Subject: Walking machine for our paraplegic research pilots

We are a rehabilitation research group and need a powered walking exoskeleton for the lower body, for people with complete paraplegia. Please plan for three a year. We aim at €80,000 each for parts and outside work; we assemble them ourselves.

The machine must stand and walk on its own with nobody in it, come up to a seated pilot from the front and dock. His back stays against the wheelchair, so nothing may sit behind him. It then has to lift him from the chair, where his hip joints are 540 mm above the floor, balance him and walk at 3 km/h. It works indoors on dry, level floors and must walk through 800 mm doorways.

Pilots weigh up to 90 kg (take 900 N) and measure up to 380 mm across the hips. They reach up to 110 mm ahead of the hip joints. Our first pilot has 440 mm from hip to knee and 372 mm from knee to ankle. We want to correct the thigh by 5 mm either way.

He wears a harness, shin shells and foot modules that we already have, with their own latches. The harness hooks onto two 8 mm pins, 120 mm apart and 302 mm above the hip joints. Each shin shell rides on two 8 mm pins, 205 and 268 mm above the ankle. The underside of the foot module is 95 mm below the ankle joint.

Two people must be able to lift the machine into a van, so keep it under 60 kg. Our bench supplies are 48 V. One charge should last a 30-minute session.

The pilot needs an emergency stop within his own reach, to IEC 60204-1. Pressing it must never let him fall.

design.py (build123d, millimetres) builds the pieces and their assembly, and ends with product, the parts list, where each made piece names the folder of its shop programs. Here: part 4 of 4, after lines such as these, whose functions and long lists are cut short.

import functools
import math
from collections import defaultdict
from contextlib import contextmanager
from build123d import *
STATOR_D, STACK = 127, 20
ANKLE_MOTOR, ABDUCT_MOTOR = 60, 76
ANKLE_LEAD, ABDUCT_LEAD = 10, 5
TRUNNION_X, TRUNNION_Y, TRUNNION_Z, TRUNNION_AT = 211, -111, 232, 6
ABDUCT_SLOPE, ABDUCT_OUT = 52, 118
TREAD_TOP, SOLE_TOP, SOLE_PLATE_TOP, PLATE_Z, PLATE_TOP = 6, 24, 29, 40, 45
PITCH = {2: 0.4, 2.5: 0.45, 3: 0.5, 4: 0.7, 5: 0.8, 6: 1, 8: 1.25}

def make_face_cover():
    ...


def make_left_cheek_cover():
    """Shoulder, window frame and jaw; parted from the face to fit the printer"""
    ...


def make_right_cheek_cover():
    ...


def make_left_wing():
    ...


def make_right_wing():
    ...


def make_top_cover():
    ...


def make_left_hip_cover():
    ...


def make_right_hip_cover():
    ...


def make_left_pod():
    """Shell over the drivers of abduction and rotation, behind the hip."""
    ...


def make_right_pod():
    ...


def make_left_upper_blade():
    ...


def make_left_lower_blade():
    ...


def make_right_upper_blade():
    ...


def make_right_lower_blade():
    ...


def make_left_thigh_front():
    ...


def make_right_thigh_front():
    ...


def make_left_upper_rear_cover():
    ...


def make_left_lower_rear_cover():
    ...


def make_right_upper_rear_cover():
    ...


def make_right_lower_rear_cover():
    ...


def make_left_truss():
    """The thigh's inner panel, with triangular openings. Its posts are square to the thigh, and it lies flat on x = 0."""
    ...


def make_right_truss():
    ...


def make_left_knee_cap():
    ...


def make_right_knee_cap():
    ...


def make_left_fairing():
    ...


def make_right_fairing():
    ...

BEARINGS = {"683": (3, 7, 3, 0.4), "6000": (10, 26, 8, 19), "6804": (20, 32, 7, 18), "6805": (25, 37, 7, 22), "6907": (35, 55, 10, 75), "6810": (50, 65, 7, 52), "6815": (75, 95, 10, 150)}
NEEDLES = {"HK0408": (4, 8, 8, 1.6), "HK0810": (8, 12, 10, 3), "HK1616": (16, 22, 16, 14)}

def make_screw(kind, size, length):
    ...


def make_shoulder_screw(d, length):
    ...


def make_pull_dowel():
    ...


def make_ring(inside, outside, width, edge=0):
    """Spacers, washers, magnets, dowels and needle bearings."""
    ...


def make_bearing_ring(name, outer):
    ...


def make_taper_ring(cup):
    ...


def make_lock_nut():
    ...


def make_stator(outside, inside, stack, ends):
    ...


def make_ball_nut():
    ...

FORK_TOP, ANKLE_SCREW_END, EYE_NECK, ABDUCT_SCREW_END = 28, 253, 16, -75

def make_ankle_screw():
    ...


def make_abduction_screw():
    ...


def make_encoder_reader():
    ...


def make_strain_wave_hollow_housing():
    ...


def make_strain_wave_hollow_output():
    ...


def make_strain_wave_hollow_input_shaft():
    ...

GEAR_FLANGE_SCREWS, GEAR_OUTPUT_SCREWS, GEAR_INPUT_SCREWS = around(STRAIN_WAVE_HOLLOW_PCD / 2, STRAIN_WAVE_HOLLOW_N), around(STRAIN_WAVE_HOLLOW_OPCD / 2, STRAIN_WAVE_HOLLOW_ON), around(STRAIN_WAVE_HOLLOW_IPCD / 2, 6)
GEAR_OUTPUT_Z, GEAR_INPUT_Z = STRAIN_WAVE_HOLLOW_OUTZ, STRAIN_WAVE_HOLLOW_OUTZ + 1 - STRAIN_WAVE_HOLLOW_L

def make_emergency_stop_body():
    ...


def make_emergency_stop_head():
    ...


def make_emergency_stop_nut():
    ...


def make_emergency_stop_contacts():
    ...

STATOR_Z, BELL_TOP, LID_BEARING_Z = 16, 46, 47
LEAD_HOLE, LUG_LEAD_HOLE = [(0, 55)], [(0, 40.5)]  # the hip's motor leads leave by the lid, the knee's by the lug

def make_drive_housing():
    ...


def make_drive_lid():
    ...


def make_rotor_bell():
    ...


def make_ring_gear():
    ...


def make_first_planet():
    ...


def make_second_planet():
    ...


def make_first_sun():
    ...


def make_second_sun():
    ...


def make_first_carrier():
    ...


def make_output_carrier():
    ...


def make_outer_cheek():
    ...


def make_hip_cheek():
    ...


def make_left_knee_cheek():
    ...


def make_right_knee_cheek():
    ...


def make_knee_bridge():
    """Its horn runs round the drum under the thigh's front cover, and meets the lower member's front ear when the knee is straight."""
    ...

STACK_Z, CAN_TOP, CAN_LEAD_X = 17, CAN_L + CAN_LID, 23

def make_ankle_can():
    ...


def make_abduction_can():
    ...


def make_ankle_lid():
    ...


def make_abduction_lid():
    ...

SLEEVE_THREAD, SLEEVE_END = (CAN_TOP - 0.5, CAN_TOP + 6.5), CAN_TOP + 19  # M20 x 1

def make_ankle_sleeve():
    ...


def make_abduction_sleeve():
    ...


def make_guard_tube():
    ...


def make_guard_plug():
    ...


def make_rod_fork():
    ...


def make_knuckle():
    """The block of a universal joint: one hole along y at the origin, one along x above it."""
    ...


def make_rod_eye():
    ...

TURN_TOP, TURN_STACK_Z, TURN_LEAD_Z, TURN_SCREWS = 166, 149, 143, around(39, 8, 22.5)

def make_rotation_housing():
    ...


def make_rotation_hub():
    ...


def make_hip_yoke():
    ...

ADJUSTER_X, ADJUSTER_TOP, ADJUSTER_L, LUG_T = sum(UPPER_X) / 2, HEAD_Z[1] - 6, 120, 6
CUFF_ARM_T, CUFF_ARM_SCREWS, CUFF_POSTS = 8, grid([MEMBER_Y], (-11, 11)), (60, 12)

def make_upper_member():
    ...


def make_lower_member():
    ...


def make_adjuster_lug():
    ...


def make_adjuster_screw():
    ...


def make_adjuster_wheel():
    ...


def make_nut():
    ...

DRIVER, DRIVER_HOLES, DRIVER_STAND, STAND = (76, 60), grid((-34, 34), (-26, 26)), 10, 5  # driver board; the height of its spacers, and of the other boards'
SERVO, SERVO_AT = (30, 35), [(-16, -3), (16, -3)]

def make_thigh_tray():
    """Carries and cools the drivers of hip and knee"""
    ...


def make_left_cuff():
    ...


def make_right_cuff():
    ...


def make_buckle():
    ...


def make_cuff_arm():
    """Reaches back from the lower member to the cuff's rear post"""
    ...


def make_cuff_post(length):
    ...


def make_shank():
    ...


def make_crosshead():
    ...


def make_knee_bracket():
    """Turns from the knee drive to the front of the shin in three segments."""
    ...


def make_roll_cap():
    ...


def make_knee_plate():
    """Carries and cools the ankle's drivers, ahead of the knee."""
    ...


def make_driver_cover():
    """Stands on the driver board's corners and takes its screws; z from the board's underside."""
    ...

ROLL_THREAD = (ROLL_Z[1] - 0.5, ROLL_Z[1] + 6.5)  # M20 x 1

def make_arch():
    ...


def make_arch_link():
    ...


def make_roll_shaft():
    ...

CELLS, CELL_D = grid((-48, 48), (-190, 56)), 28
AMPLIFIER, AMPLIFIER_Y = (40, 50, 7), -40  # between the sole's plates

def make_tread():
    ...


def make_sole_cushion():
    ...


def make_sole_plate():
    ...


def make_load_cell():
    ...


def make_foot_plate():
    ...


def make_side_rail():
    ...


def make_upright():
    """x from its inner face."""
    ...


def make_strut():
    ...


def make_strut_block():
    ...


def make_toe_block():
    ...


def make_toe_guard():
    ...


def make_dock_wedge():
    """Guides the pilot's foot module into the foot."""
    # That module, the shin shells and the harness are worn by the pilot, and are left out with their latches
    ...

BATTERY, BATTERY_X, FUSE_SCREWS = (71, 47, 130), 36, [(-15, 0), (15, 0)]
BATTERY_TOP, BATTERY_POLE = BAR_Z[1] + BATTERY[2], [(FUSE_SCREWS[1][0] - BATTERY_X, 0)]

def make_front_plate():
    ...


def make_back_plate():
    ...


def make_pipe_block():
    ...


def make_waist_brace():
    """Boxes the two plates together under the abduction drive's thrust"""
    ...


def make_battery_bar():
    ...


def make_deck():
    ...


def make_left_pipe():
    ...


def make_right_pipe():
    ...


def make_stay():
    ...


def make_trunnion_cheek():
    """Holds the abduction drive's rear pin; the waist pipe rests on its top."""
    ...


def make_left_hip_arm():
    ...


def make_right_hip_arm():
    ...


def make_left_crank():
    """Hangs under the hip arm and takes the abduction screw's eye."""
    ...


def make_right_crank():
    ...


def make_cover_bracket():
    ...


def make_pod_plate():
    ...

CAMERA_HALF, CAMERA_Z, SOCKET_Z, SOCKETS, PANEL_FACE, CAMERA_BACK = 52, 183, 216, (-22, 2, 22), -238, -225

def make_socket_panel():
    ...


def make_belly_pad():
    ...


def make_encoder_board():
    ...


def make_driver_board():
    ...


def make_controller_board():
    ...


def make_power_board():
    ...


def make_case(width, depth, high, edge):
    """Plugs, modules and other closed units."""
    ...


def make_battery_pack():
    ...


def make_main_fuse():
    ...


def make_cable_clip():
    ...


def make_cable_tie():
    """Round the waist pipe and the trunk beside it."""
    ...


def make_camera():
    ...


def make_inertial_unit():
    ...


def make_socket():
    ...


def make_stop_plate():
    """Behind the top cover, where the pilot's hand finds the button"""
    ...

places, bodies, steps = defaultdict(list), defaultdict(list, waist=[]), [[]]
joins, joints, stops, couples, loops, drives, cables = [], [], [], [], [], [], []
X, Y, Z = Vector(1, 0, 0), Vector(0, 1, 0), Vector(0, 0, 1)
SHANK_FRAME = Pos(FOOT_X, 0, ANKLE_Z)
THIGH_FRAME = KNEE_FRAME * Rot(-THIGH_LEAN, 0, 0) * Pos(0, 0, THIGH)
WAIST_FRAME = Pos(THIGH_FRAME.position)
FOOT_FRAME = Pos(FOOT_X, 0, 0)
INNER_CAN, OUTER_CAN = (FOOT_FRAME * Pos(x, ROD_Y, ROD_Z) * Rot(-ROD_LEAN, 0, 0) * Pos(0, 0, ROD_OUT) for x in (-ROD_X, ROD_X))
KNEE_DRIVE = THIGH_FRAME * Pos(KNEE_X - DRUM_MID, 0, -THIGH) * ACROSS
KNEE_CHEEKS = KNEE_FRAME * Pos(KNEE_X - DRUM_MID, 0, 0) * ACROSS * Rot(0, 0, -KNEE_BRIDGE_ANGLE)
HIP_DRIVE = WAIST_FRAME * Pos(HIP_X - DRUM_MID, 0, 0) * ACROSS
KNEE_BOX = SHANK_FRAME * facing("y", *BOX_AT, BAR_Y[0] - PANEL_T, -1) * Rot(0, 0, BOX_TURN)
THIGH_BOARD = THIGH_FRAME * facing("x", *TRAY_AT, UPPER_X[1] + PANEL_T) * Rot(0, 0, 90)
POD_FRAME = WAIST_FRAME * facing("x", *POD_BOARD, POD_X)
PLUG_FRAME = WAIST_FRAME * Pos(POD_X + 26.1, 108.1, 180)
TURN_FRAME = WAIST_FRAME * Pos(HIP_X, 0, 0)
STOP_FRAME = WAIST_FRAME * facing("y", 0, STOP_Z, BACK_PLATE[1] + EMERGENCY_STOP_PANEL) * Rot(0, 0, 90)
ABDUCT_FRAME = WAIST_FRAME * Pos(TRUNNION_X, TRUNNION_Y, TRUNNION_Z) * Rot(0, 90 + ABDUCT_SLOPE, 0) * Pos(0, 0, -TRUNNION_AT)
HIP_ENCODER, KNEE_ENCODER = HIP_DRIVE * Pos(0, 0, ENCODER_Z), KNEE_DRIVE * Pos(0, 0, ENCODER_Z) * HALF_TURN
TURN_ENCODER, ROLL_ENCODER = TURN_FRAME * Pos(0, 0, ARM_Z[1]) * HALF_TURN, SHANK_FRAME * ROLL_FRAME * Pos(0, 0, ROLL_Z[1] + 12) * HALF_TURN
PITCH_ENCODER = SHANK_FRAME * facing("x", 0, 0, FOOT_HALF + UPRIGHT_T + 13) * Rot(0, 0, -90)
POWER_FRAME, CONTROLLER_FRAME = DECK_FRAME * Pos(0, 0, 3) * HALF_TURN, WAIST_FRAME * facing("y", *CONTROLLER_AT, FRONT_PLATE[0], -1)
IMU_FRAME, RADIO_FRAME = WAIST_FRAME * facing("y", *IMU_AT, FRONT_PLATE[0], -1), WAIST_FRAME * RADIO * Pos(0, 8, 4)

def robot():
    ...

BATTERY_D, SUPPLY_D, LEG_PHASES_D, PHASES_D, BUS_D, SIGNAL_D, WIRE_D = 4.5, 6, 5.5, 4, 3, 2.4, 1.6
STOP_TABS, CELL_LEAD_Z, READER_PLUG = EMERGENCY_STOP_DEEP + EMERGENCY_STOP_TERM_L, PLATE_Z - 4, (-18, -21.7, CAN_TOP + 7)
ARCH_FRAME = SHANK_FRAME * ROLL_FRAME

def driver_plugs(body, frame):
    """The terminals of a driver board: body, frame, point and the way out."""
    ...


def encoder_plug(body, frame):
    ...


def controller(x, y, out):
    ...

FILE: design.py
def looms(side):
    pod, thigh, shin = driver_plugs("hip", POD_FRAME), driver_plugs("thigh", THIGH_BOARD), driver_plugs("shank", KNEE_BOX)
    # battery and trunk, along the waist pipe
    side.cable(BATTERY_D, ("waist", WAIST_FRAME, (26, -184, BATTERY_TOP), (Z - Y).normalized()), ("waist", POWER_FRAME, (-3.6, 23.3, STAND + 6.7), Y),
               ("waist", WAIST_FRAME, (32, -209, 301), (26, -223, 308), (17.5, -227, 314.5), (8, -223, 323)))
    side.cable(SUPPLY_D, ("waist", POWER_FRAME, (-79.3, 0, STAND + 6.7), -X), ("hip", PLUG_FRAME, (0, 2.5, 25), Z),
               ("waist", WAIST_FRAME, (130, -185.5, 326), (180, -158, 318), (210, -110, 307), (224, -42, 299.5), (222.5, -10, 297)), ("hip", WAIST_FRAME, (211.5, 83, 274), (253.5, 126.5, 257)))
    side.cable(BUS_D, ("waist", CONTROLLER_FRAME, (48.7, -6, STAND + 3.5), X), ("hip", PLUG_FRAME, (0, -4.5, 25), Z),
               ("waist", WAIST_FRAME, (78, -231, 271), (122, -226, 300), (160, -196, 312), (183.5, -160, 310), (216, -105, 299), (224.5, -42, 292.5), (221, -10, 289)),
               ("hip", WAIST_FRAME, (215.5, 84, 257), (242.5, 124, 246.5)))
    # pod: abduction and rotation
    side.cable(SUPPLY_D, ("hip", PLUG_FRAME, (0, 2.5, 0), -Z), pod["supply"])
    side.cable(BUS_D, ("hip", PLUG_FRAME, (0, -4.5, 0), -Z), pod["bus A"], ("hip", WAIST_FRAME, (263, 99.5, 130.5), (271, 80.5, 78), (259.5, 90.5, 60)))
    side.cable(PHASES_D, ("abduction can", ABDUCT_FRAME, (-CAN_LEAD_X, 0, STACK_Z + STACK + 4), Z), pod["motor A"],
               ("hip arm", WAIST_FRAME, (270, -106.5, 199), (283.5, -90.5, 199), (287.5, -53.5, 216), (287.5, -1, 198)),
               ("hip", WAIST_FRAME, (277, 44.5, 200.5), (264.5, 78, 166.5), (256.5, 106, 157.5)), straight=12)
    side.cable(SIGNAL_D, ("abduction can", ABDUCT_FRAME, READER_PLUG, -X), pod["rotor A"], ("abduction can", ABDUCT_FRAME, (-38, -12, 60.5)),
               ("hip arm", WAIST_FRAME, (285.5, -89.5, 220), (289.5, -56, 220), (293.5, 0, 199)), ("hip", WAIST_FRAME, (282.5, 48, 203.5), (271, 80, 157), (274.5, 96, 108)))
    side.cable(PHASES_D, ("hip arm", TURN_FRAME, (0, 28, TURN_LEAD_Z), Y), pod["motor B"], ("hip", WAIST_FRAME, (260.5, 76.5, 135), (254.5, 98, 159), (246, 127, 168)), straight=15)
    side.cable(SIGNAL_D, encoder_plug("hip arm", TURN_ENCODER), pod["rotor B"], ("hip", WAIST_FRAME, (256, 48, 202), (259, 68, 180), (266, 84.5, 147), (275.5, 138.5, 111.5)))
    # over the hip, close to its axis and under the blade
    side.cable(SUPPLY_D, pod["supply on"], thigh["supply"], ("hip", WAIST_FRAME, (255.5, 122, 50.5), (257.5, 110.5, 44), (265, 81.5, 44.5), (289, 44.5, 45)),
               ("thigh", THIGH_FRAME, (303.5, 17.5, -3), (298, 19, -62.5), (295, 13, -105.5), (288, 10, -139)))
    side.cable(BUS_D, pod["bus B"], thigh["bus B"], ("hip", WAIST_FRAME, (255, 144, 58.5), (266, 106, 50.5), (266, 83, 51.5), (298.5, 41.5, 46.5)),
               ("thigh", THIGH_FRAME, (306, 22, -3), (293, 46.5, -73.5), (284.5, 120, -108.5)))
    # hip and knee
    side.cable(LEG_PHASES_D, ("hip", HIP_DRIVE, (*LEAD_HOLE[0], STATOR_Z + STACK + 5), Z), thigh["motor B"], ("hip", WAIST_FRAME, (297.5, 0, 47.5), (303.5, 1, 37)),
               ("thigh", THIGH_FRAME, (296, 8.5, -2.5), (296.5, 13.5, -63), (295.5, 7, -98.5), (283, 10, -130)), straight=9)
    side.cable(SIGNAL_D, encoder_plug("hip", HIP_ENCODER), thigh["rotor B"], ("thigh", THIGH_FRAME, (296.5, -15, -37), (299.5, 10, -60), (304.5, 33.5, -103.5), (296, 69.5, -123)))
    side.cable(LEG_PHASES_D, ("thigh", KNEE_DRIVE, (0, STATOR_D / 2 - 2.5, LUG_LEAD_HOLE[0][1]), Y), thigh["motor A"], ("thigh", THIGH_FRAME, (261, 0, -298), (272, 0.5, -205)), straight=28)
    side.cable(SIGNAL_D, encoder_plug("thigh", KNEE_ENCODER), thigh["rotor A"], ("thigh", THIGH_FRAME, (266, 3.5, -405.5), (263, 10.5, -384), (258.5, 40.5, -284.5), (294, 66, -214)))
    # down the thigh, across the knee's axis under its cap, and in a loop to the shin
    side.cable(SUPPLY_D, thigh["supply on"], shin["supply"],
               ("thigh", THIGH_FRAME, (273.5, 124, -166), (266.5, 129.5, -176), (257, 126, -192), (252.5, 92, -214.5), (284.5, 10.5, -276.5), (270.5, -9.5, -341.5), (263, -7.5, -385.5), (281.5, -4, -420)),
               ("shank", KNEE_CHEEKS, (-0.5, -19.5, 78), (0, -49, 64), (-6.5, -89, 66.5), (-11, -116.5, 50)), ("shank", SHANK_FRAME, (92, -121, 312.5), (58, -125, 338.5)))
    side.cable(BUS_D, thigh["bus A"], shin["bus A"], ("thigh", THIGH_FRAME, (277.5, 121.5, -199), (282.5, 85, -242), (276, 22, -284), (269.5, -2, -342), (268.5, -2.5, -386), (277.5, 2, -421)),
               ("shank", KNEE_CHEEKS, (5.5, -19, 74.5), (4.5, -50.5, 67), (-0.5, -88, 66.5), (-3.5, -113, 47)), ("shank", SHANK_FRAME, (94, -127, 303), (61, -127.5, 350.5)),
               ("shank", KNEE_BOX, (-12, 24, 26), (8, -42.5, 23), (-7.5, -52.5, 18.5)))
    # ankle motors and their encoders
    side.cable(PHASES_D, ("outer ankle can", OUTER_CAN, (CAN_LEAD_X, 0, STACK_Z + STACK + 4), Z), shin["motor A"], ("shank", SHANK_FRAME, (85.5, -103.5, 294.5), (69, -118.5, 359)), straight=12)
    side.cable(PHASES_D, ("inner ankle can", INNER_CAN, (CAN_LEAD_X, 0, STACK_Z + STACK + 4), Z), shin["motor B"], ("shank", SHANK_FRAME, (-11, -112.5, 285.5), (39.5, -115, 320)), straight=12)
    side.cable(SIGNAL_D, ("outer ankle can", OUTER_CAN, READER_PLUG, -X), shin["rotor A"], ("shank", SHANK_FRAME, (17, -138.5, 276.5), (49.5, -135.5, 320.5), (69, -130.5, 361.5)),
               ("shank", KNEE_BOX, (-26.5, 21, 25), (-29, -4.5, 26.5)))
    side.cable(SIGNAL_D, ("inner ankle can", INNER_CAN, (-READER_PLUG[0], *READER_PLUG[1:]), X), shin["rotor B"], ("shank", SHANK_FRAME, (-5.5, -142.5, 267.5), (28, -122.5, 322)),
               ("shank", KNEE_BOX, (24, 27.5, 18), (29, -4, 26.5)))
    # up the shank: the joints' own encoders and the sole
    side.cable(SIGNAL_D, encoder_plug("shank", ROLL_ENCODER), shin["joint B"], ("shank", SHANK_FRAME, (-4, -101, 178), (-4, -101, 228), (9.5, -116, 283.5), (36.5, -125, 325)),
               ("shank", KNEE_BOX, (21.5, 22.5, 21.5), (19, -1, 27.5)))
    side.cable(SIGNAL_D, encoder_plug("foot", PITCH_ENCODER), shin["joint A"], ("arch", ARCH_FRAME, (100.5, -5, 48), (82, 11, 74.5), (47.5, 9.5, 117.5)),
               ("shank", SHANK_FRAME, (30.5, -100, 111.5), (4.5, -100.5, 178), (4, -102, 228), (22, -123, 283.5), (61.5, -131, 345.5)), ("shank", KNEE_BOX, (-18, 21.5, 24), (-18, -4, 26.5)))
    side.cable(SIGNAL_D, ("foot", FOOT_FRAME, (AMPLIFIER[0] / 2, AMPLIFIER_Y + 14, CELL_LEAD_Z), X), shin["cells"],
               ("foot", FOOT_FRAME, (77.5, -28.5, 36), (87, -30, 45.5), (91, -33, 90.5), (96.5, -36, 118)), ("arch", ARCH_FRAME, (96, 3, 38), (80.5, 1.5, 77), (47, 3, 118)),
               ("shank", SHANK_FRAME, (33, -104, 109), (0.5, -101, 178), (0, -101, 228), (16, -120, 283), (50, -130.5, 335.5)), ("shank", KNEE_BOX, (7.5, 15, 25.5), (4, 0.5, 28)))
    for x, y in CELLS:
        inward = Y if y < AMPLIFIER_Y else -Y
        side.cable(SIGNAL_D, ("foot", FOOT_FRAME, Vector(x, y, CELL_LEAD_Z) + inward * CELL_D / 2, inward), ("foot", FOOT_FRAME, Vector(x / 4, AMPLIFIER_Y, CELL_LEAD_Z) - inward * AMPLIFIER[1] / 2, -inward))


def waist_looms(side):
    # the controller's 5 V and the stop signal, three cores
    side.cable(SIGNAL_D, ("waist", POWER_FRAME, (61.5, 16.3, STAND + 5.2), Z), controller(22, 24.9, Y),
               ("waist", WAIST_FRAME, (-53, -209, 337.5), (-33.5, -224.5, 324), (-22, -228, 317), (17.5, -226.5, 306.5)))
    # stop button
    side.cable(WIRE_D, ("waist", STOP_FRAME, (4.4, -6.7, -STOP_TABS), -Z), ("waist", POWER_FRAME, (-17, 16.3, STAND + 5.2), Z), ("waist", WAIST_FRAME, (8.5, -197, 353.5)))
    side.cable(WIRE_D, ("waist", STOP_FRAME, (4.4, 6.7, -STOP_TABS), -Z), ("waist", POWER_FRAME, (-15, 16.3, STAND + 5.2), Z), ("waist", WAIST_FRAME, (-4, -197, 355.5), (12.5, -202.5, 338)))
    side.cable(WIRE_D, ("waist", STOP_FRAME, (-4.4, -6.7, -STOP_TABS), -Z), ("waist", POWER_FRAME, (-27, 16.3, STAND + 5.2), Z), ("waist", WAIST_FRAME, (15.5, -198, 347.5)))
    side.cable(WIRE_D, ("waist", STOP_FRAME, (-4.4, 6.7, -STOP_TABS), -Z), ("waist", POWER_FRAME, (-25, 16.3, STAND + 5.2), Z), ("waist", WAIST_FRAME, (-3.5, -199.5, 348), (19.5, -205, 337.5)))
    # radio, inertial unit, camera and service sockets
    side.cable(SIGNAL_D, ("waist", RADIO_FRAME, (-48, 0, 6), -X), controller(-22, 24.9, Y), ("waist", WAIST_FRAME, (-63, -209, 368), (-54.5, -229, 341.5), (-42, -235.5, 319.5), (-32, -232.5, 309)))
    side.cable(SIGNAL_D, ("waist", IMU_FRAME, (-7, 10, 7), Y), controller(48.7, 8, X))
    side.cable(SIGNAL_D, ("waist", WAIST_FRAME, (CAMERA_HALF, CAMERA_BACK - 9, CAMERA_Z), X), controller(22, -24.9, -Y),
               ("waist", WAIST_FRAME, (68.5, -233.5, 196), (44, -229, 225.5), (27.5, -226.5, 232.5)))
    for k, x in enumerate(SOCKETS):
        side.cable(WIRE_D, ("waist", WAIST_FRAME, (x, PANEL_FACE + 12, SOCKET_Z), Y), controller(3.5 * k - 23.5, -24.9, -Y), ("waist", WAIST_FRAME, (x - 2 * k, -220, 223), (x / 2 - 10, -223, 233 - k)))


# ================================================================ the list of pieces
ALU, PLATE, STEEL, GEAR_STEEL = "aluminium 7075-T6", "aluminium 6061-T6", "alloy steel 42CrMo4", "case-hardening steel 16MnCr5"
GREY, DARK, BLACK, BRIGHT = "#6e6a60 paint", "#35353a paint", "#29292b paint", "aluminium"


def made(shape, material, finish):
    return shape, {"material": material, "finish": finish}


def bought(shape, name, finish, material=None, grams=None, threads=()):
    return shape, {"bought": name, "finish": finish} | ({"material": material, "grams": grams} if material else {}) | ({"threads": list(threads)} if threads else {})


def thread(male, d, spots, z0, z1, pitch=None):
    return [{"male": male, "d": d, "pitch": pitch or PITCH[d], "from": [u, v, z0], "to": [u, v, z1]} for u, v in spots]


def motor(name, outside, gap, bore_d, stack, ends, rating, grams):
    sold = f"frameless torque motor {outside} x {stack}, 48 V, {rating}"
    return {f"{name} motor stator": bought(lambda: make_stator(outside, gap + 1.2, stack, ends), sold, "copper", "laminated silicon steel and copper", grams[0]),
            f"{name} motor rotor": bought(lambda: make_ring(bore_d, gap, stack, 0.3), sold, "nickel", "steel ring with neodymium magnets", grams[1])}

def catalogue():
    """Every piece: the function that gives its shape, and its entry in the product."""
    middle, ring = [(0, 0)], lambda *sizes: functools.partial(make_ring, *sizes)
    pieces = {
        "Drive housing": made(make_drive_housing, ALU, GREY), "Drive lid": made(make_drive_lid, ALU, GREY), "Rotor bell": made(make_rotor_bell, ALU, BRIGHT),
        "Ring gear": made(make_ring_gear, STEEL, "steel"), "First carrier": made(make_first_carrier, STEEL, "steel"), "Output carrier": made(make_output_carrier, STEEL, "steel"),
        "First sun": made(make_first_sun, GEAR_STEEL, "steel"), "Second sun": made(make_second_sun, GEAR_STEEL, "steel"),
        "First planet": made(make_first_planet, GEAR_STEEL, "steel"), "Second planet": made(make_second_planet, GEAR_STEEL, "steel"),
        "Outer cheek": made(make_outer_cheek, ALU, GREY), "Hip cheek": made(make_hip_cheek, ALU, GREY), "Knee bridge": made(make_knee_bridge, ALU, GREY),
        "Ankle can": made(make_ankle_can, ALU, GREY), "Ankle lid": made(make_ankle_lid, ALU, GREY), "Ankle sleeve": made(make_ankle_sleeve, ALU, GREY),
        "Abduction can": made(make_abduction_can, ALU, GREY), "Abduction lid": made(make_abduction_lid, ALU, GREY), "Abduction sleeve": made(make_abduction_sleeve, ALU, GREY),
        "Guard tube": made(make_guard_tube, PLATE, GREY), "Rod fork": made(make_rod_fork, ALU, BRIGHT), "Rod eye": made(make_rod_eye, "phosphor bronze", "bronze"), "Knuckle": made(make_knuckle, "phosphor bronze", "nickel"),
        "Rotation housing": made(make_rotation_housing, ALU, DARK), "Rotation hub": made(make_rotation_hub, ALU, BRIGHT), "Hip yoke": made(make_hip_yoke, ALU, GREY),
        "Upper thigh member": made(make_upper_member, ALU, GREY), "Lower thigh member": made(make_lower_member, ALU, GREY), "Adjuster lug": made(make_adjuster_lug, PLATE, BRIGHT), "Thigh tray": made(make_thigh_tray, PLATE, DARK),
        "Cuff arm": made(make_cuff_arm, ALU, DARK),
        "Shank": made(make_shank, ALU, GREY), "Crosshead": made(make_crosshead, ALU, GREY), "Knee bracket": made(make_knee_bracket, ALU, GREY), "Roll cap": made(make_roll_cap, ALU, GREY),
        "Knee plate": made(make_knee_plate, PLATE, DARK), "Driver cover": made(make_driver_cover, "PETG", BLACK),
        "Ankle arch": made(make_arch, ALU, GREY), "Arch link": made(make_arch_link, ALU, GREY), "Roll shaft": made(make_roll_shaft, STEEL, "steel"),
        "Tread": made(make_tread, "rubber", "black rubber"), "Sole cushion": made(make_sole_cushion, "foam", "black foam"), "Sole plate": made(make_sole_plate, ALU, BRIGHT), "Foot plate": made(make_foot_plate, PLATE, BRIGHT),
        "Side rail": made(make_side_rail, ALU, GREY), "Upright": made(make_upright, ALU, GREY), "Strut": made(make_strut, ALU, BRIGHT), "Strut block": made(make_strut_block, ALU, BRIGHT),
        "Toe block": made(make_toe_block, ALU, GREY), "Toe guard": made(make_toe_guard, "PETG", BLACK), "Dock wedge": made(make_dock_wedge, PLATE, "#a3202c paint"),
        "Front plate": made(make_front_plate, ALU, DARK), "Back plate": made(make_back_plate, ALU, DARK), "Pipe block": made(make_pipe_block, ALU, DARK), "Battery bar": made(make_battery_bar, ALU, DARK),
        "Waist brace": made(make_waist_brace, ALU, DARK), "Deck": made(make_deck, PLATE, DARK), "Trunnion stay": made(make_stay, ALU, BRIGHT), "Trunnion cheek": made(make_trunnion_cheek, ALU, GREY),
        "Cover bracket": made(make_cover_bracket, ALU, DARK), "Pod plate": made(make_pod_plate, ALU, BLACK), "Socket panel": made(make_socket_panel, ALU, BLACK),
        "Stop plate": made(make_stop_plate, PLATE, "#f2c200 paint"), "Belly pad": made(make_belly_pad, "foam", "black foam"),
        "Face cover": made(make_face_cover, "PETG", BLACK), "Top cover": made(make_top_cover, "PETG", BLACK),
        "Encoder board": made(make_encoder_board, "FR4", "black"), "Driver board": made(make_driver_board, "FR4", "green"),
        "Controller board": made(make_controller_board, "FR4", "green"), "Power board": made(make_power_board, "FR4", "green"),
    }
    for name, shapes, material, finish in (
        ("knee cheek", (make_left_knee_cheek, make_right_knee_cheek), ALU, GREY), ("hip arm", (make_left_hip_arm, make_right_hip_arm), ALU, GREY), ("crank", (make_left_crank, make_right_crank), ALU, GREY),
        ("waist pipe", (make_left_pipe, make_right_pipe), "stainless steel 304", "stainless steel"), ("cuff", (make_left_cuff, make_right_cuff), "fabric", "black fabric"),
        ("cheek cover", (make_left_cheek_cover, make_right_cheek_cover), "PETG", BLACK), ("wing", (make_left_wing, make_right_wing), "PETG", BLACK),
        ("hip cover", (make_left_hip_cover, make_right_hip_cover), "PETG", BLACK), ("pod", (make_left_pod, make_right_pod), "PETG", BLACK),
        ("upper blade", (make_left_upper_blade, make_right_upper_blade), "PETG", BLACK), ("lower blade", (make_left_lower_blade, make_right_lower_blade), "PETG", BLACK),
        ("upper rear cover", (make_left_upper_rear_cover, make_right_upper_rear_cover), "PETG", BLACK), ("lower rear cover", (make_left_lower_rear_cover, make_right_lower_rear_cover), "PETG", BLACK),
        ("thigh front cover", (make_left_thigh_front, make_right_thigh_front), "PETG", BLACK),
        ("thigh truss", (make_left_truss, make_right_truss), "PETG", BLACK), ("knee cap", (make_left_knee_cap, make_right_knee_cap), "PETG", BLACK),
        ("foot fairing", (make_left_fairing, make_right_fairing), "PETG", BLACK),
    ):
        pieces |= {f"{hand} {name}": made(shape, material, finish) for hand, shape in zip(("Left", "Right"), shapes)}
    for name, (_, entry) in pieces.items():
        entry["folder"] = name.lower().replace(" ", "_")
    for name in ("Ankle sleeve", "Abduction sleeve"):
        pieces[name][1]["threads"] = thread(True, 20, middle, *SLEEVE_THREAD, 1)
    pieces["Roll shaft"][1]["threads"] = thread(True, 20, middle, *ROLL_THREAD, 1)

    pieces |= motor("Leg", STATOR_D, 97.4, 84, STACK, 5, "3.5 N m rated, 8.8 N m peak at 28 A rms, 2000 rpm", (790, 300))
    pieces |= motor("Ankle", ANKLE_MOTOR, 38, 30, STACK, 4, "0.6 N m rated, 1.35 N m peak at 20 A, 6700 rpm", (210, 65))
    pieces |= motor("Abduction", ABDUCT_MOTOR, 46, 30, STACK, 4, "0.9 N m rated, 2.4 N m peak at 20 A, 3500 rpm", (360, 135))
    pieces |= motor("Rotation", 70, 49, 40, 10, 4, "0.75 N m rated, 2 N m peak at 15 A, 3500 rpm", (150, 48))
    for name, (d, big, width, grams) in BEARINGS.items():
        for part, outer in (("outer", True), ("inner", False)):
            pieces[f"Bearing {name} {part} ring"] = bought(functools.partial(make_bearing_ring, name, outer), f"sealed ball bearing {name}-2RS, {d} x {big} x {width}", "steel", "bearing steel", grams * (0.6 if outer else 0.4))
    for name, (d, big, width, grams) in NEEDLES.items():
        pieces[f"Needle bearing {name}"] = bought(ring(d + 0.04, big, width, 0.3), f"drawn cup needle bearing {name}, {d} x {big} x {width}", "steel", "bearing steel", grams)
    for name, lead, shape, grams, threads in (("Ankle", ANKLE_LEAD, make_ankle_screw, 285, thread(False, 6, middle, FORK_TOP - 4, FORK_TOP + 10)),
                                              ("Abduction", ABDUCT_LEAD, make_abduction_screw, 235, thread(True, 6, middle, TRUNNION_AT + ABDUCT_OUT - EYE_NECK, TRUNNION_AT + ABDUCT_OUT - EYE_NECK + 8))):
        pieces[f"{name} ball screw"] = bought(shape, f"ball screw and nut 15 x {lead}, 6 kN", "bright steel", "bearing steel", grams, threads)
        pieces[f"{name} ball nut"] = bought(make_ball_nut, f"ball screw and nut 15 x {lead}, 6 kN", "grey steel", "bearing steel", 180)
    wave, taper, encoder = "strain wave reducer, hollow unit 20, 100 to 1, 40 N m, bore 21", "tapered roller bearing 32004, 20 x 42 x 15", "magnetic encoder ring and reader 32, bore 18, absolute 18 bit, 5 V"
    stop = "emergency stop button 16 mm, 30 mm head, twist release, 2 NC"
    pieces |= {
        "Wave gear housing": bought(make_strain_wave_hollow_housing, wave, "grey steel", "alloy steel", 938),
        "Wave gear output": bought(make_strain_wave_hollow_output, wave, "bright steel", "bearing steel", 276, thread(False, 4, GEAR_OUTPUT_SCREWS, GEAR_OUTPUT_Z, GEAR_OUTPUT_Z - 6)),
        "Wave gear input": bought(make_strain_wave_hollow_input_shaft, wave, "bright steel", "alloy steel", 120, thread(False, 3, GEAR_INPUT_SCREWS, GEAR_INPUT_Z, GEAR_INPUT_Z + 4.5)),
        "Taper bearing cup": bought(lambda: make_taper_ring(True), taper, "steel", "bearing steel", 35), "Taper bearing cone": bought(lambda: make_taper_ring(False), taper, "steel", "bearing steel", 62),
        "Lock nut": bought(make_lock_nut, "bearing lock nut KM4, M20 x 1", "blackened steel", "steel", 19, thread(False, 20, middle, 0, 6, 1)),
        "Encoder ring": bought(ring(18, 32, 6, 0.3), encoder, "black", "steel", 22), "Encoder reader": bought(make_encoder_reader, encoder, "white plastic", "plastic", 12),
        "Encoder magnet": bought(ring(0, 6, 2.5), "MAGNET 6x2.5", "nickel"),  # magnetised across its diameter
        "Shoulder screw 8x16": bought(lambda: make_shoulder_screw(8, 16), "shoulder screw 8 x 16, M6, ISO 7379, 12.9", "blackened steel", "alloy steel 12.9", 13.5, thread(True, 6, middle, 0, -11)),
        "Shoulder screw 10x12": bought(lambda: make_shoulder_screw(10, 12), "shoulder screw 10 x 12, M8, ISO 7379, 12.9", "blackened steel", "alloy steel 12.9", 20, thread(True, 8, middle, 0, -13)),
        "Board spacer": bought(ring(3.2, 6, STAND), "aluminium spacer 3.2 x 6 x 5", "aluminium", "aluminium", 0.3),
        "Driver spacer": bought(ring(3.2, 6, DRIVER_STAND), "aluminium spacer 3.2 x 6 x 10", "aluminium", "aluminium", 0.5),
        "Encoder spacer": bought(ring(2.7, 5, 13), "aluminium spacer 2.7 x 5 x 13", "aluminium", "aluminium", 0.4),
        "Roll spacer": bought(ring(20.1, 27, 3, 0.3), "spacer ring 20 x 27 x 3", "steel", "steel", 6), "Pivot spacer": bought(ring(10.1, 14, 3), "spacer ring 10 x 14 x 3", "steel", "steel", 2),
        "Pivot shim": bought(ring(10.1, 14, 1), "shim ring 10 x 14 x 1", "steel", "steel", 0.6), "Dock collar": bought(ring(6.2, 14, 3), "spacer ring 6 x 14 x 3", "steel", "steel", 3),
        "Needle spacer": bought(ring(18, 21.8, 13), "spacer sleeve 18 x 22 x 13", "aluminium", "aluminium", 4),
        "Thrust washer": bought(ring(16.2, 28, 0.45), "bronze thrust washer 16 x 28 x 0.5", "bronze", "bronze", 1.6),
        "Trunnion bush": bought(ring(8.04, 10, 8), "wrapped bush 8 x 10 x 8, PTFE lined", "bronze", "steel, bronze and PTFE", 1.7),
        "Load cell": bought(make_load_cell, "button load cell 28 x 11, 2 kN, 5 V", "stainless steel", "stainless steel", 32, thread(False, 5, middle, 0, PLATE_Z - SOLE_PLATE_TOP)),
        "Cell amplifier": bought(lambda: make_case(*AMPLIFIER, 2), "bridge amplifier module, 4 channels, 5 V", "black plastic", "potted laminate", 16),
        "Battery pack": bought(make_battery_pack, "hard-cased lithium-ion battery pack 6S, 24 V 200 Wh 140 A, with protection, thermistor and M5 terminal", "#20242c plastic", "lithium-ion cells in a moulded case", 1150,
                               thread(False, 5, BATTERY_POLE, BATTERY[2], BATTERY[2] - 9)),
        "Main fuse": bought(make_main_fuse, "MIDI bolt-down fuse 60 A 58 V", "yellow plastic", "copper and polyamide", 5),
        "Depth camera": bought(make_camera, "depth camera 104 x 25 x 29, USB 5 V 2 W", "aluminium", "aluminium", 72, thread(False, 3, [(-22.5, 0), (22.5, 0)], 0, 5)),
        "Inertial unit": bought(make_inertial_unit, "inertial measurement unit, 1 kHz, 5 V", "black plastic", "aluminium", 18),
        "Radio": bought(lambda: make_case(96, 26, 12, 3), "wireless link module, 5 V 1 W", "black plastic", "plastic", 35),
        "Power plug": bought(lambda: make_case(16, 16, 25, 1), "keyed connector, 2 poles 75 A and 4 signal pins", "#c0281e plastic", "polycarbonate", 14),
        "Service socket": bought(make_socket, "circular panel socket M12, 4 pins", "nickel", "brass", 9, thread(True, 12, [(0, 0)], 0, -12, 1)),
        "Stop button body": bought(make_emergency_stop_body, stop, "black plastic", "pa6", 5, thread(True, 16, middle, -9.5, -0.5, 1)), "Stop button head": bought(make_emergency_stop_head, stop, "red plastic", "pa6", 6),
        "Stop button nut": bought(make_emergency_stop_nut, stop, "grey plastic", "pa6", 1.5, thread(False, 16, middle, -5.9, -2, 1)), "Stop button contacts": bought(make_emergency_stop_contacts, stop, "grey plastic", "pa6", 5),
        "Servo module": bought(lambda: make_case(*SERVO, DRIVER_STAND, 1.5), "servo drive module for brushless motors, 48 V, 60 A peak, CAN, safe torque off, with heat plate", "aluminium", "aluminium and laminate", 22),
        "Adjuster screw": bought(make_adjuster_screw, f"ROD M6x{ADJUSTER_L}", "steel"),
        "Adjuster wheel": bought(make_adjuster_wheel, "DIN466 M6", "steel"), "Adjuster nut": bought(make_nut, "ISO4032 M6", "steel"),
        "Drive grommet": bought(ring(6, 8.04, 4.5, 0.4), "rubber cable bush 6 x 8", "black rubber", "rubber", 0.1), "Lead grommet": bought(ring(4.2, 6.04, 9.5, 0.3), "rubber cable bush 4 x 6", "black rubber", "rubber", 0.2),
        "Lug grommet": bought(ring(6, 8.04, 16, 0.4), "rubber cable sleeve 6 x 8 x 16", "black rubber", "rubber", 0.4),
        "Cable tie": bought(make_cable_tie, "cable tie 3.6 x 150", "black plastic", "pa6", 0.6),
        "Guard plug": bought(make_guard_plug, "ribbed tube plug 20 x 1", "black plastic", "polyethylene", 1),
        "Cable clip": bought(make_cable_clip, "self-adhesive cable clip 16 x 9", "black plastic", "pa6", 1),
        "Cuff washer": bought(ring(6.4, 18, 1.6), "large washer M6, ISO 7093", "blackened steel", "steel", 2.8),
        "Pull dowel 6x20": bought(make_pull_dowel, "hardened and ground dowel pin with M4 inner thread 6 m6 x 20, ISO 8735", "bright steel", "hardened steel", 3.8),
        "Buckle": bought(make_buckle, "ladder buckle for 45 mm webbing", "black plastic", "acetal", 12),
    }
    for length in CUFF_POSTS:
        pieces[f"Cuff post {length}"] = bought(functools.partial(make_cuff_post, length), f"hexagon spacer M6 x {length}, male and female", "blackened steel", "steel", round(0.68 * length),
                                               thread(True, 6, middle, 0, -8) + thread(False, 6, middle, length, length - 9))
    for d, length in ((3, 20), (4, 14), (6, 16), (8, 20), (8, 26), (8, 30), (8, 35), (16, 60)):
        pieces[f"Dowel {d}x{length}"] = bought(ring(0, d, length, 0.4), f"hardened and ground dowel pin {d} m6 x {length}, ISO 8734", "bright steel", "hardened steel", round(0.00617 * d * d * length, 1))
    for name in places:
        kind, word, size = (name.split() + ["", ""])[:3]
        if word == "screw" and name not in pieces:
            standard = {"Cap": "ISO4762", "Button": "ISO7380", "Countersunk": "ISO10642", "Tapping": "TAPPING"}[kind]
            pieces[name] = bought(functools.partial(make_screw, kind, *map(float, size.lstrip("M").split("x"))), f"{standard} {size}", "blackened steel" if kind != "Button" else "steel")
    return {name: piece for name, piece in pieces.items() if name in places}


def stride(lifted, planted):
    """One step: the lifted leg swings through and lands ahead."""
    pose = lambda side, flexion, knee, pitch, abduction=0, roll=0, rotation=0: {
        f"{side} {joint}": value for joint, value in zip(("hip flexion", "knee", "ankle pitch", "hip abduction", "ankle roll", "hip rotation"), (flexion, knee, pitch, abduction, roll, rotation))}
    return [{"move": pose(lifted, 45, 68, 12, 8, 6, 10) | pose(planted, 0, 0, 0), "seconds": 1}, {"move": pose(lifted, 24, 10, -14, 3) | pose(planted, -10, 4, 14), "seconds": 0.9}]


STAND_STILL = {"move": dict.fromkeys(stride("left", "right")[0]["move"], 0), "seconds": 0.9}


if __name__ == "__main__":
    robot()
    pieces = catalogue()

    def copies(name):
        shape = pieces[name][0]()
        return [shape.moved(at) for at in places[name]]

    assembly = Compound(children=[
        *copies("Foot plate"),  # Foot plate
        *copies("Side rail"),  # Side rail
        *copies("Cap screw M4x12"),  # Cap screw M4x12
        *copies("Toe block"),  # Toe block
        *copies("Cap screw M5x14"),  # Cap screw M5x14
        *copies("Load cell"),  # Load cell
        *copies("Countersunk screw M5x10"),  # Countersunk screw M5x10
        *copies("Dock wedge"),  # Dock wedge
        *copies("Cell amplifier"),  # Cell amplifier
        *copies("Sole plate"),  # Sole plate
        *copies("Button screw M5x10"),  # Button screw M5x10
        *copies("Sole cushion"),  # Sole cushion
        *copies("Tread"),  # Tread
        *copies("Shank"),  # Shank
        *copies("Taper bearing cup"),  # Taper bearing cup
        *copies("Taper bearing cone"),  # Taper bearing cone
        *copies("Roll spacer"),  # Roll spacer
        *copies("Ankle arch"),  # Ankle arch
        *copies("Roll shaft"),  # Roll shaft
        *copies("Lock nut"),  # Lock nut
        *copies("Encoder magnet"),  # Encoder magnet
        *copies("Roll cap"),  # Roll cap
        *copies("Cap screw M3x18"),  # Cap screw M3x18
        *copies("Encoder board"),  # Encoder board
        *copies("Cap screw M2.5x6"),  # Cap screw M2.5x6
        *copies("Cable clip"),  # Cable clip
        *copies("Crosshead"),  # Crosshead
        *copies("Cap screw M6x25"),  # Cap screw M6x25
        *copies("Shoulder screw 8x16"),  # Shoulder screw 8x16
        *copies("Arch link"),  # Arch link
        *copies("Countersunk screw M5x20"),  # Countersunk screw M5x20
        *copies("Pivot spacer"),  # Pivot spacer
        *copies("Upright"),  # Upright
        *copies("Button screw M5x16"),  # Button screw M5x16
        *copies("Bearing 6000 outer ring"),  # Bearing 6000 outer ring
        *copies("Bearing 6000 inner ring"),  # Bearing 6000 inner ring
        *copies("Pivot shim"),  # Pivot shim
        *copies("Shoulder screw 10x12"),  # Shoulder screw 10x12
        *copies("Strut"),  # Strut
        *copies("Strut block"),  # Strut block
        *copies("Button screw M4x16"),  # Button screw M4x16
        *copies("Encoder spacer"),  # Encoder spacer
        *copies("Cap screw M2.5x20"),  # Cap screw M2.5x20
        *copies("Left foot fairing"),  # Left foot fairing
        *copies("Cap screw M3x8"),  # Cap screw M3x8
        *copies("Ankle sleeve"),  # Ankle sleeve
        *copies("Bearing 6907 outer ring"),  # Bearing 6907 outer ring
        *copies("Bearing 6907 inner ring"),  # Bearing 6907 inner ring
        *copies("Ankle motor rotor"),  # Ankle motor rotor
        *copies("Ankle can"),  # Ankle can
        *copies("Ankle motor stator"),  # Ankle motor stator
        *copies("Ankle lid"),  # Ankle lid
        *copies("Cap screw M2.5x14"),  # Cap screw M2.5x14
        *copies("Bearing 6804 outer ring"),  # Bearing 6804 outer ring
        *copies("Bearing 6804 inner ring"),  # Bearing 6804 inner ring
        *copies("Lead grommet"),  # Lead grommet
        *copies("Encoder ring"),  # Encoder ring
        *copies("Encoder reader"),  # Encoder reader
        *copies("Cap screw M2.5x16"),  # Cap screw M2.5x16
        *copies("Ankle ball nut"),  # Ankle ball nut
        *copies("Guard tube"),  # Guard tube
        *copies("Guard plug"),  # Guard plug
        *copies("Ankle ball screw"),  # Ankle ball screw
        *copies("Rod fork"),  # Rod fork
        *copies("Cap screw M6x16"),  # Cap screw M6x16
        *copies("Knuckle"),  # Knuckle
        *copies("Dowel 8x26"),  # Dowel 8x26
        *copies("Dowel 8x30"),  # Dowel 8x30
        *copies("Toe guard"),  # Toe guard
        *copies("Drive housing"),  # Drive housing
        *copies("Bearing 6810 outer ring"),  # Bearing 6810 outer ring
        *copies("Bearing 6810 inner ring"),  # Bearing 6810 inner ring
        *copies("Output carrier"),  # Output carrier
        *copies("Bearing 6815 outer ring"),  # Bearing 6815 outer ring
        *copies("Bearing 6815 inner ring"),  # Bearing 6815 inner ring
        *copies("Ring gear"),  # Ring gear
        *copies("Countersunk screw M3x20"),  # Countersunk screw M3x20
        *copies("Dowel 3x20"),  # Dowel 3x20
        *copies("Dowel 8x35"),  # Dowel 8x35
        *copies("Second planet"),  # Second planet
        *copies("Needle bearing HK0810"),  # Needle bearing HK0810
        *copies("Second sun"),  # Second sun
        *copies("Bearing 683 outer ring"),  # Bearing 683 outer ring
        *copies("Bearing 683 inner ring"),  # Bearing 683 inner ring
        *copies("First carrier"),  # First carrier
        *copies("Dowel 4x14"),  # Dowel 4x14
        *copies("First planet"),  # First planet
        *copies("Needle bearing HK0408"),  # Needle bearing HK0408
        *copies("First sun"),  # First sun
        *copies("Leg motor stator"),  # Leg motor stator
        *copies("Rotor bell"),  # Rotor bell
        *copies("Leg motor rotor"),  # Leg motor rotor
        *copies("Bearing 6805 outer ring"),  # Bearing 6805 outer ring
        *copies("Bearing 6805 inner ring"),  # Bearing 6805 inner ring
        *copies("Drive lid"),  # Drive lid
        *copies("Cap screw M2.5x8"),  # Cap screw M2.5x8
        *copies("Lug grommet"),  # Lug grommet
        *copies("Drive grommet"),  # Drive grommet
        *copies("Left knee cheek"),  # Left knee cheek
        *copies("Knee bridge"),  # Knee bridge
        *copies("Dowel 6x16"),  # Dowel 6x16
        *copies("Countersunk screw M6x20"),  # Countersunk screw M6x20
        *copies("Knee bracket"),  # Knee bracket
        *copies("Countersunk screw M5x16"),  # Countersunk screw M5x16
        *copies("Pull dowel 6x20"),  # Pull dowel 6x20
        *copies("Button screw M5x20"),  # Button screw M5x20
        *copies("Outer cheek"),  # Outer cheek
        *copies("Lower thigh member"),  # Lower thigh member
        *copies("Upper thigh member"),  # Upper thigh member
        *copies("Cap screw M6x35"),  # Cap screw M6x35
        *copies("Adjuster lug"),  # Adjuster lug
        *copies("Adjuster wheel"),  # Adjuster wheel
        *copies("Adjuster nut"),  # Adjuster nut
        *copies("Adjuster screw"),  # Adjuster screw
        *copies("Hip cheek"),  # Hip cheek
        *copies("Cap screw M6x20"),  # Cap screw M6x20
        *copies("Knee plate"),  # Knee plate
        *copies("Cap screw M6x30"),  # Cap screw M6x30
        *copies("Driver spacer"),  # Driver spacer
        *copies("Driver board"),  # Driver board
        *copies("Servo module"),  # Servo module
        *copies("Driver cover"),  # Driver cover
        *copies("Thigh tray"),  # Thigh tray
        *copies("Cap screw M3x10"),  # Cap screw M3x10
        *copies("Cap screw M3x16"),  # Cap screw M3x16
        *copies("Wave gear housing"),  # Wave gear housing
        *copies("Wave gear output"),  # Wave gear output
        *copies("Wave gear input"),  # Wave gear input
        *copies("Rotation hub"),  # Rotation hub
        *copies("Cap screw M3x22"),  # Cap screw M3x22
        *copies("Rotation motor rotor"),  # Rotation motor rotor
        *copies("Rotation housing"),  # Rotation housing
        *copies("Cap screw M3x14"),  # Cap screw M3x14
        *copies("Rotation motor stator"),  # Rotation motor stator
        *copies("Hip yoke"),  # Hip yoke
        *copies("Left hip arm"),  # Left hip arm
        *copies("Cap screw M4x35"),  # Cap screw M4x35
        *copies("Left crank"),  # Left crank
        *copies("Cap screw M6x40"),  # Cap screw M6x40
        *copies("Needle spacer"),  # Needle spacer
        *copies("Needle bearing HK1616"),  # Needle bearing HK1616
        *copies("Abduction sleeve"),  # Abduction sleeve
        *copies("Abduction motor rotor"),  # Abduction motor rotor
        *copies("Abduction can"),  # Abduction can
        *copies("Abduction motor stator"),  # Abduction motor stator
        *copies("Abduction lid"),  # Abduction lid
        *copies("Abduction ball nut"),  # Abduction ball nut
        *copies("Abduction ball screw"),  # Abduction ball screw
        *copies("Rod eye"),  # Rod eye
        *copies("Dowel 8x20"),  # Dowel 8x20
        *copies("Right foot fairing"),  # Right foot fairing
        *copies("Right knee cheek"),  # Right knee cheek
        *copies("Right hip arm"),  # Right hip arm
        *copies("Right crank"),  # Right crank
        *copies("Back plate"),  # Back plate
        *copies("Pipe block"),  # Pipe block
        *copies("Waist brace"),  # Waist brace
        *copies("Cap screw M5x16"),  # Cap screw M5x16
        *copies("Front plate"),  # Front plate
        *copies("Cap screw M6x60"),  # Cap screw M6x60
        *copies("Trunnion bush"),  # Trunnion bush
        *copies("Trunnion stay"),  # Trunnion stay
        *copies("Cap screw M6x70"),  # Cap screw M6x70
        *copies("Trunnion cheek"),  # Trunnion cheek
        *copies("Thrust washer"),  # Thrust washer
        *copies("Dowel 16x60"),  # Dowel 16x60
        *copies("Left waist pipe"),  # Left waist pipe
        *copies("Cable tie"),  # Cable tie
        *copies("Right waist pipe"),  # Right waist pipe
        *copies("Deck"),  # Deck
        *copies("Board spacer"),  # Board spacer
        *copies("Power board"),  # Power board
        *copies("Controller board"),  # Controller board
        *copies("Inertial unit"),  # Inertial unit
        *copies("Socket panel"),  # Socket panel
        *copies("Depth camera"),  # Depth camera
        *copies("Cap screw M3x12"),  # Cap screw M3x12
        *copies("Service socket"),  # Service socket
        *copies("Stop plate"),  # Stop plate
        *copies("Stop button body"),  # Stop button body
        *copies("Stop button head"),  # Stop button head
        *copies("Stop button nut"),  # Stop button nut
        *copies("Stop button contacts"),  # Stop button contacts
        *copies("Dock collar"),  # Dock collar
        *copies("Belly pad"),  # Belly pad
        *copies("Pod plate"),  # Pod plate
        *copies("Left pod"),  # Left pod
        *copies("Tapping screw 2.9x13"),  # Tapping screw 2.9x13
        *copies("Power plug"),  # Power plug
        *copies("Cuff arm"),  # Cuff arm
        *copies("Left upper rear cover"),  # Left upper rear cover
        *copies("Left lower rear cover"),  # Left lower rear cover
        *copies("Left thigh truss"),  # Left thigh truss
        *copies("Left thigh front cover"),  # Left thigh front cover
        *copies("Left upper blade"),  # Left upper blade
        *copies("Left lower blade"),  # Left lower blade
        *copies("Left knee cap"),  # Left knee cap
        *copies("Cuff post 60"),  # Cuff post 60
        *copies("Cuff post 12"),  # Cuff post 12
        *copies("Left cuff"),  # Left cuff
        *copies("Buckle"),  # Buckle
        *copies("Button screw M6x12"),  # Button screw M6x12
        *copies("Cuff washer"),  # Cuff washer
        *copies("Left cheek cover"),  # Left cheek cover
        *copies("Tapping screw 2.9x16"),  # Tapping screw 2.9x16
        *copies("Left wing"),  # Left wing
        *copies("Cover bracket"),  # Cover bracket
        *copies("Left hip cover"),  # Left hip cover
        *copies("Right pod"),  # Right pod
        *copies("Right upper rear cover"),  # Right upper rear cover
        *copies("Right lower rear cover"),  # Right lower rear cover
        *copies("Right thigh truss"),  # Right thigh truss
        *copies("Right thigh front cover"),  # Right thigh front cover
        *copies("Right upper blade"),  # Right upper blade
        *copies("Right lower blade"),  # Right lower blade
        *copies("Right knee cap"),  # Right knee cap
        *copies("Right cuff"),  # Right cuff
        *copies("Right cheek cover"),  # Right cheek cover
        *copies("Right wing"),  # Right wing
        *copies("Right hip cover"),  # Right hip cover
        *copies("Face cover"),  # Face cover
        *copies("Top cover"),  # Top cover
        *copies("Radio"),  # Radio
        *copies("Battery bar"),  # Battery bar
        *copies("Battery pack"),  # Battery pack
        *copies("Main fuse"),  # Main fuse
        *copies("Button screw M5x8"),  # Button screw M5x8
    ])

    product = {
        "name": "WalkON Suit F1 exoskeleton",
        "yearly": 3,
        "pieces": {name: entry for name, (_, entry) in pieces.items()},
        "bodies": dict(bodies), "joins": joins, "joints": joints, "stops": stops, "loops": loops, "couples": couples, "drives": drives, "order": steps[0],
        # Rails. 48 V, 140 A: two 24 V packs in series through the 60 A main fuse, to the power board; its main switch starts softly and feeds each leg through a 30 A fuse and the trunk.
        #   5 V, 3 A: power board, for controller, camera, inertial unit and radio. 3.3 V, 0.8 A: controller board. 5 V, 0.5 A: each driver board, for its sensors.
        # The trunk (SUPPLY_D) and a CAN bus with the torque-off line (BUS_D) run from the waist to the pod's, the thigh's and the shin's driver board in turn.
        # Pod: channel A abduction motor and its ring encoder; B rotation motor and its encoder (PHASES_D, 20 A peak; SIGNAL_D).
        # Thigh: channel A knee motor and its encoder; B hip motor and its encoder (LEG_PHASES_D, 28 A rms at peak torque; SIGNAL_D).
        # Shin: channel A outer ankle motor, its ring encoder and the pitch encoder; B inner ankle motor, its ring encoder and the roll encoder;
        #   the cell input takes the sole's four load cells through their amplifier (PHASES_D, 20 A peak; SIGNAL_D).
        # The stop button is the on and off switch too (WIRE_D): its two contacts lie in series and give a stop of category 1 (IEC 60204-1), as the joints have no brakes.
        #   At once: the third core of the 5 V lead (SIGNAL_D) tells the controller, which halts on both feet, lowers the pilot under power onto the chair or into a full crouch, and drops the torque-off line.
        #   After STOP_DELAY: the power board's timer, which needs no software, opens the main switch and shuts the 5 V down, with which the torque-off line falls.
        # There is no fan. Hip and ankle cables lie free between plugs, grommets and clips; their points only show the way
        "cables": cables,
        "balances": True,  # only under power
        "show": [*stride("left", "right"), *stride("right", "left"), *stride("left", "right"), STAND_STILL],
        "carries": [{"on": ["Foot plate-1", "Foot plate-2"], "newtons": 900}],  # the pilot; part of that weight hangs on the dock pins
        # The abduction pivots are reamed in line through both waist plates, screwed to their blocks; the back plate's are then opened to a slip fit
        # The dowel holes of the drives' lugs and of the cranks are reamed through both pieces, screwed together
        "tolerances": {"together": [["Front plate", "Back plate"], ["Drive housing", "Hip yoke"], ["Drive housing", "Lower thigh member"], ["Left hip arm", "Left crank"], ["Right hip arm", "Right crank"]]},
        "spec": {"grams": 50000, "volts": 48},
    }
